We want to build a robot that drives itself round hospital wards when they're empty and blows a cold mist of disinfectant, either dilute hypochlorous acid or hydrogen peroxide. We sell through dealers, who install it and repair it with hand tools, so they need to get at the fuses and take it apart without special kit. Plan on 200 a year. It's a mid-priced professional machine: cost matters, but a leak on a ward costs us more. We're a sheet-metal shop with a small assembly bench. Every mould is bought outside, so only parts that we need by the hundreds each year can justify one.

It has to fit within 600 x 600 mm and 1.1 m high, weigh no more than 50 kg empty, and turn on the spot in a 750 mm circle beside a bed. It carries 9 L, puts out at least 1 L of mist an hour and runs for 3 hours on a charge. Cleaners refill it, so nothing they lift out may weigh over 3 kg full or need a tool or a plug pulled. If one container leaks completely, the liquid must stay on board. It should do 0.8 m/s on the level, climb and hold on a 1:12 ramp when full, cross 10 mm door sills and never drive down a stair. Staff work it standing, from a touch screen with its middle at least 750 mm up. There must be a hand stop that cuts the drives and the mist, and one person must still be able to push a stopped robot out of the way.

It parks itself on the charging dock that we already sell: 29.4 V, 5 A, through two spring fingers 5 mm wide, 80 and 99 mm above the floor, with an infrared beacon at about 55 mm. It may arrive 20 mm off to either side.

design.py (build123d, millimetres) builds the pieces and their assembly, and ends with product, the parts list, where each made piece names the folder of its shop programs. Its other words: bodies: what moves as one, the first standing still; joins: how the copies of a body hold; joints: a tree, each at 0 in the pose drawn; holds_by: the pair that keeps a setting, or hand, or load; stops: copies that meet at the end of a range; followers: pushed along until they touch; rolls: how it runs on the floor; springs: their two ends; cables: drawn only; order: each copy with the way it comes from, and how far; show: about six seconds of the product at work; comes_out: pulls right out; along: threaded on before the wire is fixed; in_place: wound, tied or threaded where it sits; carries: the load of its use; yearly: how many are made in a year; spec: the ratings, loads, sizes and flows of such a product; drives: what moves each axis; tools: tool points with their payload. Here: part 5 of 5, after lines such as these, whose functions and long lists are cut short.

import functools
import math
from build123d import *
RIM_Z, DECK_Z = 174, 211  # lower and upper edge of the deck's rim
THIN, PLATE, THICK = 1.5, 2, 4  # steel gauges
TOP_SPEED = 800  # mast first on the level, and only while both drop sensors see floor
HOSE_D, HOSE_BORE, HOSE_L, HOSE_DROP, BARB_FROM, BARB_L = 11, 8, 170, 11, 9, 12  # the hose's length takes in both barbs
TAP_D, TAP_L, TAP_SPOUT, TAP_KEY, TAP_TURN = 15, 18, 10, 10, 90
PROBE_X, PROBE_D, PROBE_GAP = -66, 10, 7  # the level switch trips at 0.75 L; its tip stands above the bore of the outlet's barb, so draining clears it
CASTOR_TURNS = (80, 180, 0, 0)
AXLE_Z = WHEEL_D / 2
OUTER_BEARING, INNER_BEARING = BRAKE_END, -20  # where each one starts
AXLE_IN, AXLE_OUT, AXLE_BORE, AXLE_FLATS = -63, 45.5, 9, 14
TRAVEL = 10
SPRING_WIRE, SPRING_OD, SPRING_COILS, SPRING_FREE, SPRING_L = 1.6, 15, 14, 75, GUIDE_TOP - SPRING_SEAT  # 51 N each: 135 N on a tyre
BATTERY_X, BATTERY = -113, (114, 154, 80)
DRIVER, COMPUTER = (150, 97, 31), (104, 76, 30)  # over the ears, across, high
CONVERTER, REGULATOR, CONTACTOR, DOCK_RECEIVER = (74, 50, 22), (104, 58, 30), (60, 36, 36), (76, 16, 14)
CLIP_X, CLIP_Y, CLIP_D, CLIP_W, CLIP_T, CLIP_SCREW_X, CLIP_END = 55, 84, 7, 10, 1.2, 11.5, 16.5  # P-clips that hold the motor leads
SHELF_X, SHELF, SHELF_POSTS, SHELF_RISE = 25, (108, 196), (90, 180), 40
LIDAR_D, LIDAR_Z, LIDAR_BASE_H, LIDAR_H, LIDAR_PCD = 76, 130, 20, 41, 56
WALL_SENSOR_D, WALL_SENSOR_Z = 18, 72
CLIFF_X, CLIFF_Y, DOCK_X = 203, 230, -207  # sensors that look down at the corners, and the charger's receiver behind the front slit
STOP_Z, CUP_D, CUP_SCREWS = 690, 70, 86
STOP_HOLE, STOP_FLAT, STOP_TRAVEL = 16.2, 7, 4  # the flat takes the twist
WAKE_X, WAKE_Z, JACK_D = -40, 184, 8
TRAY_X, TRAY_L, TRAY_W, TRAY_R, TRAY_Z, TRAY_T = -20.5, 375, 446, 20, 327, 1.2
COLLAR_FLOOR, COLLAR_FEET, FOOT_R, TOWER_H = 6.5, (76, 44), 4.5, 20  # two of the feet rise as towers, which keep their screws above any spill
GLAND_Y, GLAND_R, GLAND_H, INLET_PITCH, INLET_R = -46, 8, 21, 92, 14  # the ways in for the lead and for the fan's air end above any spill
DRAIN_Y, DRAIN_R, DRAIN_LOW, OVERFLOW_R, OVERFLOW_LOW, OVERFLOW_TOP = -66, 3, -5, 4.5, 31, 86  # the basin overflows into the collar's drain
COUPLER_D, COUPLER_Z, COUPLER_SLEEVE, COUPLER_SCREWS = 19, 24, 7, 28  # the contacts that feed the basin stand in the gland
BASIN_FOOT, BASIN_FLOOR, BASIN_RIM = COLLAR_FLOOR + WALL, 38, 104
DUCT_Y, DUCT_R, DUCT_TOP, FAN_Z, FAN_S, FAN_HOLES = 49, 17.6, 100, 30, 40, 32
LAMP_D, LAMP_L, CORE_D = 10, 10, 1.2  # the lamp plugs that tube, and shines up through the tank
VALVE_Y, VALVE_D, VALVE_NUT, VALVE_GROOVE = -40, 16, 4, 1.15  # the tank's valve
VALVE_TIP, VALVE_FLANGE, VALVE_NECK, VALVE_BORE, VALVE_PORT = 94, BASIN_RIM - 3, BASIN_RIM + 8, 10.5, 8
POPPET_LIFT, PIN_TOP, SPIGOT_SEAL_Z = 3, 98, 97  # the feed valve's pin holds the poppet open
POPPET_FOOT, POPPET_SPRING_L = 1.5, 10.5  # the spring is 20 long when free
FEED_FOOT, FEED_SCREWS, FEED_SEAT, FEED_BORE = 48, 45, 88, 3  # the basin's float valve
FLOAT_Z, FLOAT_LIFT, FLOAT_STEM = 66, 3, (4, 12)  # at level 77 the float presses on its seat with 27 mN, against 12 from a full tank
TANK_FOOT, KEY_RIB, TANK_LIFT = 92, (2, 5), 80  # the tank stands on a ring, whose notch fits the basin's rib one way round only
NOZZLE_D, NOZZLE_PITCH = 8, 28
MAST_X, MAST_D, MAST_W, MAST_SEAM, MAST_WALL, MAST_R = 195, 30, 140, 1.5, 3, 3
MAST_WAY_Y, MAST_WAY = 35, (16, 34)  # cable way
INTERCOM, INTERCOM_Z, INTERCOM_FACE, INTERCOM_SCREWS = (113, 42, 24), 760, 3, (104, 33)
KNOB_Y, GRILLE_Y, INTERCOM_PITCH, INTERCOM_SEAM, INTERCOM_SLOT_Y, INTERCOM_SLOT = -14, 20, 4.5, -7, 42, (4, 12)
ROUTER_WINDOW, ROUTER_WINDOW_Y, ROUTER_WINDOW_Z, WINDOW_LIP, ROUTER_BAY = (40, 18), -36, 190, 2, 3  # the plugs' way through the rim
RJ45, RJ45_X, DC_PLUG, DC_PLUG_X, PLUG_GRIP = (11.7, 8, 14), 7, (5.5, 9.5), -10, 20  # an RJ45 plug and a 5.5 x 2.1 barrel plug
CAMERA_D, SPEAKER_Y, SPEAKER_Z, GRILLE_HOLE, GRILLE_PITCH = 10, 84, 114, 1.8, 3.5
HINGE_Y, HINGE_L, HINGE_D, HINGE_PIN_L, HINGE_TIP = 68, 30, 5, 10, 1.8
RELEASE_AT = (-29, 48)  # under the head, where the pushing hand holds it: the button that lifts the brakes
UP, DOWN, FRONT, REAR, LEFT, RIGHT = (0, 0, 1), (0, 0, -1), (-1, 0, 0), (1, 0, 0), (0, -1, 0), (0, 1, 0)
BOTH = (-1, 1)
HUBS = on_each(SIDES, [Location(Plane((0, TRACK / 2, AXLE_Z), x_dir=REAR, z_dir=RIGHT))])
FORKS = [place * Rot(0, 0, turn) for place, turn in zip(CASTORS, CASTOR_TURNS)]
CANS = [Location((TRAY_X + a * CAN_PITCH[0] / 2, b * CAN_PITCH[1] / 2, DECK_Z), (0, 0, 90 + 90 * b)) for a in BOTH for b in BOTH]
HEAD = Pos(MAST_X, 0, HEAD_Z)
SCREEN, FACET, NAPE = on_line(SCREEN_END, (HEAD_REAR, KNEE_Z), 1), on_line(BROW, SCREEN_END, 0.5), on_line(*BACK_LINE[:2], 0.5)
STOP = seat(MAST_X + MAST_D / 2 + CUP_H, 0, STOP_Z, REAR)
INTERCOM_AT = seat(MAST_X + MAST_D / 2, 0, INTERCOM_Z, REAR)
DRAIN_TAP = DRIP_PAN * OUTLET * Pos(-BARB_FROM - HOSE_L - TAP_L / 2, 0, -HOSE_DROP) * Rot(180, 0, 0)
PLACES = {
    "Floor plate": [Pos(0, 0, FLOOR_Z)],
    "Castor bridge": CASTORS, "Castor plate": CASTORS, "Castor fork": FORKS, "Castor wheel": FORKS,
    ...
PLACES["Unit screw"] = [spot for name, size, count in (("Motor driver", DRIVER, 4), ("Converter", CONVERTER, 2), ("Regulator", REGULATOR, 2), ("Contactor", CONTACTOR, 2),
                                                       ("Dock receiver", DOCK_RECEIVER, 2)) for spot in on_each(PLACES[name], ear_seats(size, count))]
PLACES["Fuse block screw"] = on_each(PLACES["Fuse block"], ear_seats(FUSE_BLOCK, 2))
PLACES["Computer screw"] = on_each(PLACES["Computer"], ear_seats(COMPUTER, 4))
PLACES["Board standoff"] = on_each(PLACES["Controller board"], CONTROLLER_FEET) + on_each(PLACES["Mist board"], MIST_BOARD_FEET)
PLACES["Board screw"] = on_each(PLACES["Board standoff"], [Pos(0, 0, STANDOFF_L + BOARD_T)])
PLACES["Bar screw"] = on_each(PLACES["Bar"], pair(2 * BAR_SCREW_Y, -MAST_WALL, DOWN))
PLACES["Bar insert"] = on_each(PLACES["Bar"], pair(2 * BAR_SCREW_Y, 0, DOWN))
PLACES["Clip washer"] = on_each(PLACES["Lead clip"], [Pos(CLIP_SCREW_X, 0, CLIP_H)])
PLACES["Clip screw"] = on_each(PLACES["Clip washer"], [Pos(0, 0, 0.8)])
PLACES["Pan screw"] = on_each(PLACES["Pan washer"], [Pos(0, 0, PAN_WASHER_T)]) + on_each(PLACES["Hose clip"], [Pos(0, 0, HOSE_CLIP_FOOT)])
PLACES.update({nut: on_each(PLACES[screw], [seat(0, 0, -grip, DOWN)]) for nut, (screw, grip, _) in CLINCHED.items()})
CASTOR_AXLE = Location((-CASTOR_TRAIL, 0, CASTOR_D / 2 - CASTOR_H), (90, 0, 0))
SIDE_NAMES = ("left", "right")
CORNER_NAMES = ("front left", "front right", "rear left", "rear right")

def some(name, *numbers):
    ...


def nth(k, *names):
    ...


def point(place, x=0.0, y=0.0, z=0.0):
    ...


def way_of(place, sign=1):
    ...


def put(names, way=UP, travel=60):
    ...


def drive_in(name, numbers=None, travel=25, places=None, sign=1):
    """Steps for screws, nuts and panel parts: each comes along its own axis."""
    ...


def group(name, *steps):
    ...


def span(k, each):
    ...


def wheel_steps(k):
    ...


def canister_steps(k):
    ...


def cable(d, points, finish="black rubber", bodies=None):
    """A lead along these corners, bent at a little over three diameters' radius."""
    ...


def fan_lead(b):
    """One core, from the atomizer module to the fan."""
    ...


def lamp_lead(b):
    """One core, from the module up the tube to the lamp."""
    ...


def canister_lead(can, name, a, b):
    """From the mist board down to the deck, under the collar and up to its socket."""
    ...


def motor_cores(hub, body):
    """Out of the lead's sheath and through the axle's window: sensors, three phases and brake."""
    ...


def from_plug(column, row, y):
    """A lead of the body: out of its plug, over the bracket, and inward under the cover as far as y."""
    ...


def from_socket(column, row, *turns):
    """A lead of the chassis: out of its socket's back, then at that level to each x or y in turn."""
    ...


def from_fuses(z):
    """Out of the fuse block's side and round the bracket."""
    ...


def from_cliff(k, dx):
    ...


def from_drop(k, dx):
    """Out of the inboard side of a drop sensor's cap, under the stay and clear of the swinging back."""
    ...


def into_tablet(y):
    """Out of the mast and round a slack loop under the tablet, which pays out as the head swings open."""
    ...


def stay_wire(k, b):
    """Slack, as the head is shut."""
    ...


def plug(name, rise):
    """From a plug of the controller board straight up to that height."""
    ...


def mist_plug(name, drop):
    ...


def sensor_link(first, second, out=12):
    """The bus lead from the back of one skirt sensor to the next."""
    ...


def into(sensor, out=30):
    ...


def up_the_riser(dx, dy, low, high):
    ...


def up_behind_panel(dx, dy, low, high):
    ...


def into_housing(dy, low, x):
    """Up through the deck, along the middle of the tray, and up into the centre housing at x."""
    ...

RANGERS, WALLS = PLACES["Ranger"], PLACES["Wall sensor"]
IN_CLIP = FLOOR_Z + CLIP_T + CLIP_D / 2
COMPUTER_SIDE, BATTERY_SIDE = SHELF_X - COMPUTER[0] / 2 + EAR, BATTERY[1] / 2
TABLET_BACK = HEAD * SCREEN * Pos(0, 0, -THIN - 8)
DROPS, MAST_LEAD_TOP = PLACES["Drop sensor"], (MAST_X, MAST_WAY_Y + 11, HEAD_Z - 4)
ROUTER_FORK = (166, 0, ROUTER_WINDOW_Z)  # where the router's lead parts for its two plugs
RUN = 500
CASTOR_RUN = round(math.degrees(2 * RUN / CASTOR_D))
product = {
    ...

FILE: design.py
    "joints": [
        *[joint for side, hub in zip(SIDE_NAMES, HUBS) for joint in (
            {"name": f"{side} suspension", "type": "slide", "on": "frame", "moves": f"{side} carrier", "at": point(hub), "axis": list(UP), "range": [-TRAVEL, TRAVEL]},
            {"name": f"{side} wheel", "type": "hinge", "on": f"{side} carrier", "moves": f"{side} wheel", "at": point(hub), "axis": list(RIGHT)})],
        *[joint for corner, fork in zip(CORNER_NAMES, FORKS) for joint in (
            {"name": f"{corner} swivel", "type": "hinge", "on": "frame", "moves": f"{corner} fork", "at": point(fork), "axis": list(UP)},
            {"name": f"{corner} castor", "type": "hinge", "on": f"{corner} fork", "moves": f"{corner} castor", "at": point(fork * CASTOR_AXLE), "axis": way_of(fork * CASTOR_AXLE, -1)})],
        {"name": "stop", "type": "slide", "on": "frame", "moves": "stop button", "at": point(STOP), "axis": list(FRONT), "range": [0, STOP_TRAVEL], "holds_by": nth(1, "Stop button head", "Stop button body")},
        {"name": "lidar", "type": "hinge", "on": "frame", "moves": "lidar", "at": point(PLACES["Lidar"][0], z=LIDAR_BASE_H), "axis": list(UP)},
        {"name": "drain tap", "type": "hinge", "on": "frame", "moves": "tap key", "at": point(DRAIN_TAP), "axis": way_of(DRAIN_TAP), "range": [0, TAP_TURN], "holds_by": nth(1, "Drain tap key", "Drain tap")},
        *[joint for corner, fan, valve in zip(CORNER_NAMES, PLACES["Fan"], PLACES["Feed valve"]) for joint in (
            {"name": f"{corner} fan", "type": "hinge", "on": "frame", "moves": f"{corner} fan", "at": point(fan, z=5), "axis": list(UP)},
            {"name": f"{corner} float", "type": "slide", "on": "frame", "moves": f"{corner} float", "at": point(valve, z=FLOAT_Z), "axis": list(UP), "range": [0, FLOAT_LIFT], "holds_by": "load"},
            {"name": f"{corner} tank", "type": "slide", "on": "frame", "moves": f"{corner} tank", "at": point(valve, z=BASIN_RIM), "axis": list(UP), "range": [0, TANK_LIFT], "comes_out": True},
            {"name": f"{corner} poppet", "type": "slide", "on": f"{corner} tank", "moves": f"{corner} poppet", "at": point(valve, z=VALVE_NECK), "axis": list(UP), "range": [-POPPET_LIFT, 0]})],
    ],
    "stops": [
        *[stop for k, side in enumerate(SIDE_NAMES, 1) for stop in (
            {"joint": f"{side} suspension", "at": TRAVEL, "between": nth(k, "Carrier", "Buffer")},
            {"joint": f"{side} suspension", "at": -TRAVEL, "between": [f"Bush-{2 * k}", f"Droop stop-{2 * k}"]})],
        *[{"joint": f"{corner} float", "at": at, "between": nth(k, "Float", "Feed valve")} for k, corner in enumerate(CORNER_NAMES, 1) for at in (0, FLOAT_LIFT)],
        *[{"joint": f"{corner} tank", "at": 0, "between": nth(k, "Tank", "Basin")} for k, corner in enumerate(CORNER_NAMES, 1)],
        *[{"joint": f"{corner} poppet", "at": -POPPET_LIFT, "between": nth(k, "Poppet", "Tank valve")} for k, corner in enumerate(CORNER_NAMES, 1)],
    ],
    "followers": [{"joint": f"{corner} poppet", "between": nth(k, "Poppet", "Feed valve"), "toward": -1} for k, corner in enumerate(CORNER_NAMES, 1)],
    "springs": [
        *[{"copy": f"Spring-{n}", "from": [f"{SIDE_NAMES[(n - 1) // 2]} carrier", point(place)], "to": ["frame", point(place, z=SPRING_L)]} for n, place in enumerate(PLACES["Spring"], 1)],
        *[{"copy": f"Poppet spring-{k}", "from": [f"{corner} poppet", point(place)], "to": [f"{corner} tank", point(place, z=POPPET_SPRING_L)]}
          for k, (corner, place) in enumerate(zip(CORNER_NAMES, PLACES["Poppet spring"]), 1)],
    ],
    "drives": [
        *[{"joint": f"{side} wheel", "by": nth(k, "Stator", "Magnet ring"), "rated": 5, "peak": 12, "speed": round(math.degrees(TOP_SPEED / AXLE_Z)), "brake": True} for k, side in enumerate(SIDE_NAMES, 1)],
        {"joint": "lidar", "by": ["Lidar base-1", "Lidar rotor-1"], "rated": 0.02, "peak": 0.04, "speed": 3600},
        *[{"joint": f"{corner} fan", "by": nth(k, "Fan frame", "Fan rotor"), "rated": 0.001, "peak": 0.002, "speed": 36000} for k, corner in enumerate(CORNER_NAMES, 1)],
    ],
    "tools": [{"on": "Deck plate-1", "at": [TRAY_X, 0, DECK_Z + 170], "payload_kg": 9}],  # the liquid in four tanks
    "rolls": {"along": list(FRONT), "wheels": [["left wheel", "Tyre-1"], ["right wheel", "Tyre-2"],
                                               *[[f"{corner} castor", f"Castor wheel-{k}"] for k, corner in enumerate(CORNER_NAMES, 1) if k > 1]]},
    "carries": [{"on": some("Tank", 1, 2, 3, 4), "newtons": 90}],
    # Supply rails
    #   the power button's first pole works the battery's switch input, and so all rails; its second pole tells the controller
    #   21 to 29.4 V, 40 A: battery -> 40 A fuse -> contactor -> motor driver (15 A a wheel at peak torque), in 4 mm2
    #   24 V, 8 A: battery -> 10 A fuse -> regulator, in 1.5 mm2, and from there
    #     -> the contactor's second pole -> mist board (4 x 1.1 A, each behind its own 2 A fuse), in 1 mm2
    #     -> controller board: brakes (2 x 0.63 A to lift, half to hold), the contactor's coil, and 5 V, 1 A for its microcontroller and the sensors
    #   12 V, 5 A: battery -> 5 A fuse -> converter -> computer, and through it the tablet and the router; 5 V from its USB ports for the lidar
    #   charging, 29.4 V, 5 A: contacts or socket -> the battery's one-way charge port, so both are dead off the charger
    #   21 to 29.4 V, 3 A, always live: the battery's unswitched outlet -> the controller's battery plug (gauge; a third core senses the charger) -> 2 A fuse -> release button
    #   every lead between body and chassis runs through one of the three connectors behind the hatch; its contacts are pinned into the plug after threading
    # Plugs: on each board, leads with unlike pin-outs differ in JST series or in their number of ways
    #   controller: supply VH 2; brake XH 2, sensors XH 3, panel XH 4, stop XH 5, battery XH 6; coil PH 2, release PH 3, RS485 PH 4, computer PH 5
    #   mist board: supply VH 2; canisters XH 3; sensors PH 3, RS485 PH 4
    # Loads and inputs
    #   hub motors with their Hall and encoder boards: motor driver, a 7 mm lead through each axle (3 x 1.5 mm2, eight signal cores and the brake's pair)
    #   brakes: the controller's brake plug, by way of the driver's terminals; their springs hold the wheels whenever that current stops
    #   release button: while it is held it lifts the brakes and keeps the contactor out, also when the robot is off, stopped or faulty;
    #     the robot shuts down at a tenth of its charge, which leaves two hours of that
    #   drop sensors and release button: the controller's ahead and release plugs, a 4 mm lead inside the mast; the drip pan's level switch: mist board, where it stops the mist and calls for service
    #   atomizer, fan and lamp of each canister: one high-side channel of the mist board, a 3.5 mm lead to the collar's socket, on which the basin's plug seats itself
    #   rangers and wall sensors: four bus plugs of the controller board; cliff sensors and dock receiver: its floor plug; buttons: its panel plug; humidity sensor: mist board
    #   camera, speakers, volume control and microphone: tablet; tablet: computer, a 6 mm lead inside the mast
    #   stop button: one contact breaks the current of the contactor's coil and of both brakes, and so cuts drives and mist; the other tells the microcontroller;
    #     the brakes close in 30 ms and give 107 N, which stops the full robot in 0.2 m, or in 0.1 m from SLOW_SPEED down a ramp of 1:12, and holds it on 11 degrees
    "cables": [
        # power, on the chassis
        cable(6, [*from_fuses(108), (-150, 110, 108), (-150, BATTERY_SIDE, 108)], "red rubber"),
        cable(6, [*from_fuses(86), (-150, 92, 86), (-100, 88, 86), (-65, 84, 72), (-30, 80, 72), (92, 80, 72), (92, 36, 72), (108, 14, 72), (108, 0, 72)], "red rubber"),
        cable(6, [(98, -20, 64), (SHELF_X + DRIVER[1] / 2, -20, 64)], "red rubber"),
        cable(4, [*from_fuses(93), (-146, 98, 92), (-100, 96, 86), (-65, 92, 64), (-32, 80, 64), (86, 80, 64), (86, 52, 62), (172, 55, 60), (172, 27, 60)], "red rubber"),
        cable(4, [(147, 20, 62), (130, 20, 62), (130, 45, 100), (67, 45, 100)], "red rubber"),
        cable(4, [*from_fuses(100), (-179, 100, 100), (-179, -150, 100), (-172, -200, 100), (-172, -200, 78)], "red rubber"),
        cable(4, [(-105, -195, 78), (-105, -195, 98), (-105, -120, 98), (124, -120, 98), (124, -32, 98), (124, -32, 84)], "red rubber"),
        cable(3, [(-113, -195, 78), (-113, -195, 112), (-113, -112, 112), (-7, -112, 121), *plug("supply", 125)[::-1]], "red rubber"),
        *[lead for side, b, hub in zip(SIDE_NAMES, BOTH, HUBS) for lead in (
            cable(CLIP_D, [(CLIP_X, b * 65, 56), (CLIP_X, b * 78, IN_CLIP), (CLIP_X, b * 109.5, IN_CLIP), (0, b * 109.5, AXLE_Z), point(hub, z=AXLE_IN), point(hub, z=INNER_BEARING)],
                  bodies=["frame"] * 3 + [f"{side} carrier"] * 3),
            *motor_cores(hub, f"{side} carrier"))],
        # signals, on the chassis
        cable(3, [*plug("driver", 117), (-38, -36, 117), (-38, -36, 64), (SHELF_X - DRIVER[1] / 2, -36, 64)]),
        cable(3, [*plug("brake", 117), (-35, -8, 117), (-35, -8, 72), (SHELF_X - DRIVER[1] / 2, -8, 72)]),
        cable(3, [*plug("battery", 124), (-38, -34, 124), (BATTERY_X + BATTERY[0] / 2, -34, 124)], "red rubber"),
        cable(3, [*plug("computer", 116.5), (22, 7, 116.5)]),
        cable(3, [*plug("coil", 117), (110, -77, 117), (110, -30, 117), (110, -30, 84)]),
        cable(3, [*plug("floor", 125), (90, -100, 125), (180, -146, 86), *from_cliff(2, -3)[::-1]]),
        cable(3, [*from_cliff(2, 3), (188, -140, 78), (188, 140, 78), *from_cliff(3, -3)[::-1]]),
        cable(3, [*plug("floor", 125), (-60, -104, 125), (-180, -146, 86), *from_cliff(0, 3)[::-1]]),
        *[cable(3, [*from_cliff(k, -3), (-188, b * 140, 78), (-188, b * 22, 78), (-188, b * 22, 56), (DOCK_X + DOCK_RECEIVER[1] / 2, b * 22, 56)]) for k, b in enumerate(BOTH)],
        # from the three sockets into the chassis
        cable(3, from_socket(0, 0, BATTERY_SIDE), "red rubber"), cable(4, from_socket(0, 1, BATTERY_SIDE), "red rubber"),
        *[cable(d, from_socket(column, 1, y, x, to, COMPUTER_SIDE)) for d, column, y, x, to in ((4, 2, 110, -52, 30), (3, 3, 116, -47.5, 40), (4, 4, 122, -43, 50), (6, 5, 129, -37, 62))],
        cable(3, [*from_socket(1, 0, 104, -52, -50), (-52, -88, 121), *plug("panel", 121)[::-1]]),
        cable(3, [*from_socket(2, 0, 110, -48, -10), (-48, -58, 117), *plug("front", 117)[::-1]]),
        cable(3, [*from_socket(3, 0, 116, -44.5, -10), (-44.5, -40, 121), (-44.5, -68, 121), *plug("left", 121)[::-1]]),
        cable(3, [*from_socket(3, 2, 116, -48, -104), (42, -104, 117), *plug("stop", 117)[::-1]]),
        cable(3, [*from_socket(4, 2, 122, -41, -24), (-41, -24, 121), (42, -24, 121), *plug("right", 121)[::-1]]),
        cable(3, [*from_socket(4, 0, 122, 94, 10), (94, -58, 121), *plug("rear", 121)[::-1]]),
        cable(3, [*from_socket(5, 0, 129, 99, 10), (99, -36, 125), *plug("mist", 125)[::-1]]),
        cable(5, [*from_socket(5, 2, 129, -36), (-36, 80, 80), (99, 80, 80), (99, 44, 80), (124, 16, 78), (124, 0, 78)], "red rubber"),
        cable(3, [*from_socket(0, 2, 101, -52, 3), (-52, 3, 121), (-12, -4, 121), *plug("release", 121)[::-1]], "red rubber"),
        cable(3, [*from_socket(1, 2, 105, 88, -2), (88, -2, 121), *plug("ahead", 121)[::-1]]),
        # from the three plugs into the body
        *[cable(3, [*from_plug(k, 0, 146 - 5 * k), (-196 + 4 * k, 146 - 5 * k, 128.5), (-196 + 4 * k, spot.position.Y, 128.5), point(spot, z=13.5), point(spot, z=3)], colour)
          for k, (spot, colour) in enumerate(zip(PLACES["Contact screw"][2:0:-1], ("black rubber", "red rubber")))],
        cable(3, [*from_plug(2, 0, 127), (-188, 127, 124), *into(RANGERS[3], 14)]),
        cable(3, [*from_plug(0, 1, 85), *up_behind_panel(-5, 3, 136, 184), (-137, -60, 184), (-137, -214, 184), (0, -214, WAKE_Z), point(PLACES["Charge socket"][0], z=-13)], "red rubber"),
        cable(3, [*from_plug(1, 1, 85), *up_behind_panel(-1, 5.5, 136, 163), point(PLACES["Power button"][0], z=-30)]),
        cable(3, [*from_plug(0, 2, 60), *up_behind_panel(-4, -3, 139.5, 164), point(PLACES["Small button"][0], z=-18)]),
        cable(4, [*from_plug(1, 2, 186), (-116, 170, 140.5), (-116, 146, 120), (-116, 122, 120), (100, 122, 120), *up_the_riser(-3.3, 6.3, 112, 194), (168, 142, 194), (*MAST_LEAD_TOP[:2], 188), MAST_LEAD_TOP]),
        *[cable(3, [*from_plug(2, 1 + k, 85), *up_behind_panel(4.5, 4 - 4 * k, 136 + 3.5 * k, 168), point(port, z=-28), point(port, z=-16)]) for k, port in enumerate(PLACES["Service port"][::-1])],
        cable(3, [*from_plug(3, 0, 114), (-40, 114, 128.5), (-40, 40, 128.5), (-40, 0, 118), (0, 0, 118), (0, 0, LIDAR_Z)]),
        cable(3, [*from_plug(3, 1, 114), (100, 114, 134.5), (100, -202, 134.5), (100, -202, WALL_SENSOR_Z + 3), *into(WALLS[0])]),
        cable(3, [*from_plug(3, 2, 114), (138, 114, 140.5), *up_the_riser(7.5, 0.5, 124, 172), (163, 138, 172), (MAST_X, 30, 172), (MAST_X, 30, STOP_Z - 30), (MAST_X, GRILLE_Y, STOP_Z),
                  *[point(PLACES["Stop"][0], y, 0, -15) for y in (GRILLE_Y, 5.5)]]),
        cable(3, [*from_plug(4, 0, 122), (150, 122, 128.5), (188, 127, 128.5), *into(RANGERS[7], 14)]),
        cable(3, [*from_plug(5, 0, 130), (66, 130, 128.5), (90, 150, 105), (100, 202, WALL_SENSOR_Z + 3), *into(WALLS[1])]),
        cable(3, [*from_plug(4, 1, 122), (85, 122, 134.5), *up_the_riser(-2, -6, 130, 194), *into_housing(4, 194, TRAY_X + 38), *mist_plug("bus", 30)[::-1]]),
        cable(5, [*from_plug(5, 1, 130), (66, 130, 134.5), *up_the_riser(-5, 1, 122, 186), *into_housing(-3, 186, TRAY_X + 46), *mist_plug("supply", 30)[::-1]], "red rubber"),
        cable(4, [*from_plug(4, 2, 122), (110, 122, 140.5), *up_the_riser(3.5, -5, 126, 196), (ROUTER_FORK[0], 40, 196), ROUTER_FORK], "blue rubber"),
        cable(6, [*from_plug(5, 2, 130), (80, 130, 140.5), *up_the_riser(2, 4, 116, 182), (165, 140, 182), (MAST_X, MAST_WAY_Y + 4, 182), *into_tablet(MAST_WAY_Y + 4)]),
        # within the body
        cable(3, [point(PLACES["Small button"][0], z=-18), point(PLACES["Small button"][0], z=-31), (-164, -56, 189), (-137, -120, 189), (-137, -220, 189), (WAKE_X, -220, WAKE_Z),
                  point(PLACES["Small button"][1], z=-18)]),
        *[cable(d, [ROUTER_FORK, (ROUTER_FORK[0], PLACES[name][0].position.Y, ROUTER_WINDOW_Z), point(PLACES[name][0], z=PLUG_GRIP)], colour)
          for d, name, colour in ((4, "Network plug", "blue rubber"), (3, "Router plug", "red rubber"))],
        *[cable(CORE_D, [MAST_LEAD_TOP, point(HEAD, 0, 45 + b, 7), *[point(HEAD, RELEASE_AT[0] + dx, RELEASE_AT[1] + 2 * b, z) for dx, z in ((10, 9), (10, 23), (0, 23), (0, 18))]], colour)
          for b, colour in zip(BOTH, ("blue rubber", "red rubber"))],
        cable(3, [MAST_LEAD_TOP, point(HEAD, 0, 48, 9), *from_drop(1, 1.6)[::-1]]),
        cable(3, [*from_drop(1, -1.6), *[point(HEAD, -14, b * 54, THICK + 1.6) for b in BOTH[::-1]], *from_drop(0, -1.6)[::-1]]),
        cable(3, [*mist_plug("pan", 30), (PROBE_X, 0, TRAY_Z + 18), point(PLACES["Level switch"][0], z=9)]),
        *[sensor_link(RANGERS[a], RANGERS[b], out) for a, b, out in ((3, 2, 12), (2, 0, 14), (0, 1, 12), (7, 6, 12), (6, 4, 56), (4, 5, 12), (8, 9, 12), (10, 11, 12))],
        sensor_link(WALLS[0], RANGERS[8], 18), sensor_link(WALLS[1], RANGERS[10], 18),
        cable(3, [*mist_plug("sensor", 12), point(PLACES["Humidity sensor"][0], z=-32), point(PLACES["Humidity sensor"][0])]),
        *[lead for can, name, (a, b) in zip(CANS, ("one", "two", "three", "four"), ((-1, -1), (-1, 1), (1, -1), (1, 1))) for lead in (
            canister_lead(can, name, a, b), cable(3.5, [point(can, 0, GLAND_Y + COUPLER_D / 2, COUPLER_Z + 2), point(can, 0, -22, COUPLER_Z + 2)]),
            *[cable(CORE_D, [point(can, *p) for p in way(c)], colour) for way in (fan_lead, lamp_lead) for c, colour in zip(BOTH, ("black rubber", "red rubber"))])],
        cable(3, [point(TABLET_BACK, 0, 105), point(TABLET_BACK, 0, 105, -16), point(HEAD * FACET, z=-28), point(HEAD * FACET, z=-14)]),
        *[cable(3, [point(TABLET_BACK, b * SPEAKER_Y, 110), point(TABLET_BACK, b * SPEAKER_Y, 110, -17), point(speaker, z=-23), point(speaker, z=-4)]) for b, speaker in zip(BOTH, PLACES["Speaker"][1:])],
        *[cable(3, [*into_tablet(y)[::-1], (MAST_X, y, 790), (MAST_X, GRILLE_Y + dy, INTERCOM_Z + dz), *rest]) for y, dy, dz, rest in (
            (26, 0, -2, [point(PLACES["Speaker"][0], 0, -2, -4)]),
            (22, -1.7, 1, [point(INTERCOM_AT, GRILLE_Y - 1.7, 1, 10), point(PLACES["Volume control"][0], 8.5, 0, -6)]),
            (30, 1.7, 1, [point(INTERCOM_AT, GRILLE_Y + 1.7, 1, 6), point(PLACES["Microphone"][0], z=-11), point(PLACES["Microphone"][0], z=-2.7)]))],
        *[stay_wire(k, b) for k, b in enumerate(BOTH)],
    ],
    "order": [
        put("Floor plate-1"), put(some("Castor bridge")), *drive_in("Bridge screw"),
        *[put(nth(k, "Castor plate", "Castor fork", "Castor wheel"), DOWN, 50) for k in range(1, 5)],
        {"put": ["Castor screw-1"], "path": [[0, 0, -15], [-6, 14, 0], [0, 0, -60]]}, *drive_in("Castor screw", range(2, 17), 80), *drive_in("Castor nut"),
        put(some("Pillar")), *drive_in("Pillar screw"), put(some("Guide")), *drive_in("Guide washer", span(1, 4)), *drive_in("Guide foot screw"), put(some("Droop stop", 1, 2, 3, 4), UP, 110),
        *wheel_steps(1), *wheel_steps(2),
        put("Battery pad-1"), put("Battery-1", UP, 130), put("Battery strap-1", UP, 130), *drive_in("Strap screw"),
        put(nth(1, "Motor driver", "Converter", "Regulator", "Contactor", "Dock receiver"), UP, 130), *drive_in("Unit screw"), *drive_in("Cliff sensor"),
        group("bracket", put("Service bracket-1"), *drive_in("Fuse block nut"), *drive_in("Harness socket"), put("Fuse block-1", RIGHT, 30), *drive_in("Fuse block screw", travel=40)),
        put("@bracket", UP, 110), *drive_in("Bracket screw", travel=100),
        put(some("Lead clip")), put(some("Clip washer")), *drive_in("Clip screw"),
        put(some("Shelf standoff")), *drive_in("Shelf screw", span(1, 4)),
        group("shelf", put("Shelf-1"), *drive_in("Computer nut"), *drive_in("Board standoff", span(1, 4), sign=-1), put("Computer-1"), *drive_in("Computer screw", travel=40),
              put("Controller board-1"), *drive_in("Board screw", span(1, 4))),
        put("@shelf", UP, 100), *drive_in("Shelf screw", span(2, 4)),
        group("contacts", put("Contact block-1"), *drive_in("Charging contact"), *drive_in("Contact screw")),
        group("stop", put("Stop cup-1"), put(nth(1, "Stop button body", "Stop button head"), REAR, 70), put("Stop button nut-1", FRONT, 40)),
        group("skirt", put("Skirt-1"), *drive_in("Block stud", sign=-1), *drive_in("Hatch nut"), put("@contacts", REAR, 40), *drive_in("Block nut"),
              *drive_in("Ranger"), *drive_in("Wall sensor")),
        group("lidar", put("Lidar cradle-1"), *drive_in("Cradle nut"), put(nth(1, "Lidar base", "Lidar rotor")), *drive_in("Lidar screw")),
        group("panel", put("Switch panel-1"), put(nth(1, "Power button", "Small button") + some("Service port"), FRONT, 40), put(nth(1, "Power button nut", "Small button nut"), REAR, 60)),
        group("cover", put("Base cover-1"), *drive_in("Skirt nut"), *drive_in("Panel nut"), put(some("Grommet", 1, 2), UP, 20),
              put("@lidar", DOWN), *drive_in("Cradle screw"), put("Lidar seal-1", UP, 30), put("@panel"), *drive_in("Panel screw", travel=40),
              put("@skirt", DOWN, 60), *drive_in("Skirt screw")),
        put("@cover", UP, 150), put(some("Front post") + some("Rear post")),
        group("intercom", put("Intercom plate-1"), put(nth(1, "Volume control", "Speaker", "Microphone"), FRONT, 25), put("Volume control nut-1", REAR, 20), put("Volume knob-1", REAR, 20)),
        *[group(f"bar {k}", put(f"Bar-{k}"), *drive_in("Bar insert", span(k, 2))) for k in range(1, 5)],
        group("pan", put("Drip pan-1"), *drive_in("Drain elbow", sign=-1)),

        group("deck", put("Deck plate-1"), *drive_in("Rim nut"), *drive_in("Collar nut"), *drive_in("Pan nut"), put(["Grommet-3", *some("Spout grommet")], UP, 20), put("Deck rim-1"), *drive_in("Rim screw"),
              put("Level switch-1", UP, 40), put("Level switch nut-1", DOWN, 40), put("Router grommet-1", REAR, 20),
              put(["Small button-2", "Charge socket-1"], LEFT, 30), put(["Small button nut-2", "Charge socket nut-1"], RIGHT, 30),
              put("Mast foot-1", DOWN), *drive_in("Foot screw"), put(nth(1, "Mast left", "Mast right")), *drive_in("Mast bottom screw", travel=40),
              *[put(f"@bar {k}", REAR, 30) for k in range(1, 5)], *drive_in("Bar screw", travel=45),
              put(some("Mast grommet"), REAR, 20), put("@stop", REAR, 50), *drive_in("Cup screw"), put("Intercom box-1", REAR, 30), *drive_in("Intercom screw", travel=35), put("@intercom", REAR, 30), *drive_in("Intercom plate screw"),
              put("Mast cover-1", FRONT, 40), *drive_in("Mast cover screw"), put(some("Tray pillar")), *drive_in("Tray screw", span(1, 4), 40),
              put("Router-1", REAR), *drive_in("Router screw"), put("Router hood-1", UP, 110), *drive_in("Hood screw"), put(nth(1, "Network plug", "Router plug"), FRONT, 30),
              put("Pan seal-1", DOWN), put("@pan", DOWN), *drive_in("Pan washer", travel=40), put("Hose clip-1", DOWN, 40), *drive_in("Pan screw", travel=45),
              {"put": ["Drain hose-1"], "in_place": "threaded"}, {"put": nth(1, "Drain tap", "Drain tap key"), "path": [[-BARB_L - 3, 0, 0], [0, 0, -40]]}),
        put("@deck", UP, 80), *drive_in("Post screw", travel=90),
        group("housing lid", put("Housing lid-1"), *drive_in("Housing nut"), *drive_in("Board standoff", range(5, 11), sign=-1), put("Housing seal-1"), put("Housing cap-1"),
              put("Humidity sensor-1"), *drive_in("Sensor screw"), put("Mist board-1", DOWN), *drive_in("Board screw", range(5, 11))),
        group("tray", put("Tray lid-1"), put("Tray wall-1", DOWN, 20), put("Housing wall-1"), put("@housing lid"), *drive_in("Housing screw")),
        put("@tray", UP, 140), *drive_in("Tray screw", span(2, 4)),
        put(some("Collar", 1, 2, 3, 4), UP, 170), *drive_in("Collar screw", travel=170),
        *[step for k in range(1, 5) for step in canister_steps(k)],
        group("head floor", put("Head floor-1"), put(some("Hinge pin", 1, 2), DOWN, 20), *drive_in("Stay eye", (1, 2)), *drive_in("Stay screw"),
              put(some("Sensor holder")), *drive_in("Holder screw"), *drive_in("Drop sensor"), *drive_in("Release button"), put("Release button nut-1", UP, 25)),
        put("Mast cap-1"), put("@head floor"), *drive_in("Mast top screw", travel=35),
        *[group(f"cheek {k}", put(f"Head cheek-{k}"), *drive_in("Stay stud", [k], sign=-1), put(some("Head lug", *range(k, 9, 2)), way, 25)) for k, way in ((1, RIGHT), (2, LEFT))],
        group("head", put("Head face-1"), put("@cheek 1", LEFT, 30), put("@cheek 2", RIGHT, 30), put(some("Hinge socket", 1, 2), REAR, 20), *drive_in("Tablet stud", sign=-1),
              put(nth(1, "Tablet", "Tablet glass"), way_of(SCREEN, -1), 90), *drive_in("Tablet nut"), *drive_in("Camera"), *drive_in("Camera nut", places="Camera", sign=-1),
              put(some("Speaker", 2, 3), FRONT, 70), *drive_in("Stay eye", (3, 4)), *drive_in("Stay nut")),
        {"put": ["@head"], "path": [[0, HINGE_PIN_L + 2, 0], [10, 0, 0], [0, 0, 60]]}, *drive_in("Head lock screw"),
        put("Head back-1", FRONT, 60), *drive_in("Back screw"),
        *drive_in("Harness plug", places="Harness socket", travel=70), put("Hatch-1", RIGHT, 20), *drive_in("Hatch screw"),
    ],
    "show": [
        {"light": True, "move": {"lidar": 360, "front left swivel": -CASTOR_TURNS[0], "front right swivel": -CASTOR_TURNS[1]}, "seconds": 1},
        {"move": {"roll": -RUN, "front left castor": CASTOR_RUN, "lidar": 1440, **{f"{corner} fan": 1440 for corner in CORNER_NAMES}}, "seconds": 2.2},
        {"move": {"left suspension": TRAVEL - 2, "right suspension": TRAVEL - 2, "lidar": 1800, **{f"{corner} float": FLOAT_LIFT for corner in CORNER_NAMES}}, "seconds": 0.6},
        {"move": {"left suspension": 0, "right suspension": 0, "lidar": 2160, **{f"{corner} swivel": 180 - turn for corner, turn in zip(CORNER_NAMES, CASTOR_TURNS)}}, "seconds": 0.8},
        {"move": {"roll": 0, "front left castor": 2 * CASTOR_RUN, "lidar": 3240, **{f"{corner} fan": 2880 for corner in CORNER_NAMES}}, "seconds": 2.2},
    ],
    "spec": {
        "size": [484, 508, 939],
        "grams": 42000,
        "volts": 25.2, "watts": 200, "run_hours": 3,
        "flows": [
            {"of": "air", "bar": 0.0003, "in": point(CANS[0], 0, DUCT_Y, FAN_Z + 10), "out": point(CANS[0], NOZZLE_PITCH / 2, 0, 279), "bore": 6},
            {"of": "water", "bar": 0.014, "in": point(CANS[0], 12, VALVE_Y + 12, VALVE_NECK), "out": point(CANS[0], 10, VALVE_Y, FEED_SEAT - 1),
             "open": {"front left float": 0}, "shut": {"front left float": FLOAT_LIFT}, "bore": 2.5},
            {"of": "water", "bar": 0.014, "in": point(CANS[0], 12, VALVE_Y + 12, VALVE_NECK), "out": point(CANS[0], 10, VALVE_Y, FEED_SEAT - 1),
             "open": {"front left poppet": 0}, "shut": {"front left poppet": -POPPET_LIFT}, "bore": 2.5},
            {"of": "water", "bar": 0.002, "in": point(CANS[0], 0, DRAIN_Y, COLLAR_FLOOR), "out": point(DRAIN_TAP, 2 - TAP_L / 2 - TAP_SPOUT), "open": {"drain tap": TAP_TURN}, "bore": 5},
            {"of": "water", "bar": 0.002, "in": point(DRAIN_TAP, TAP_L / 2 + BARB_L - 2), "out": point(DRAIN_TAP, 2 - TAP_L / 2 - TAP_SPOUT),
             "open": {"drain tap": TAP_TURN}, "shut": {"drain tap": 0}, "bore": 5},
        ],
    },
}
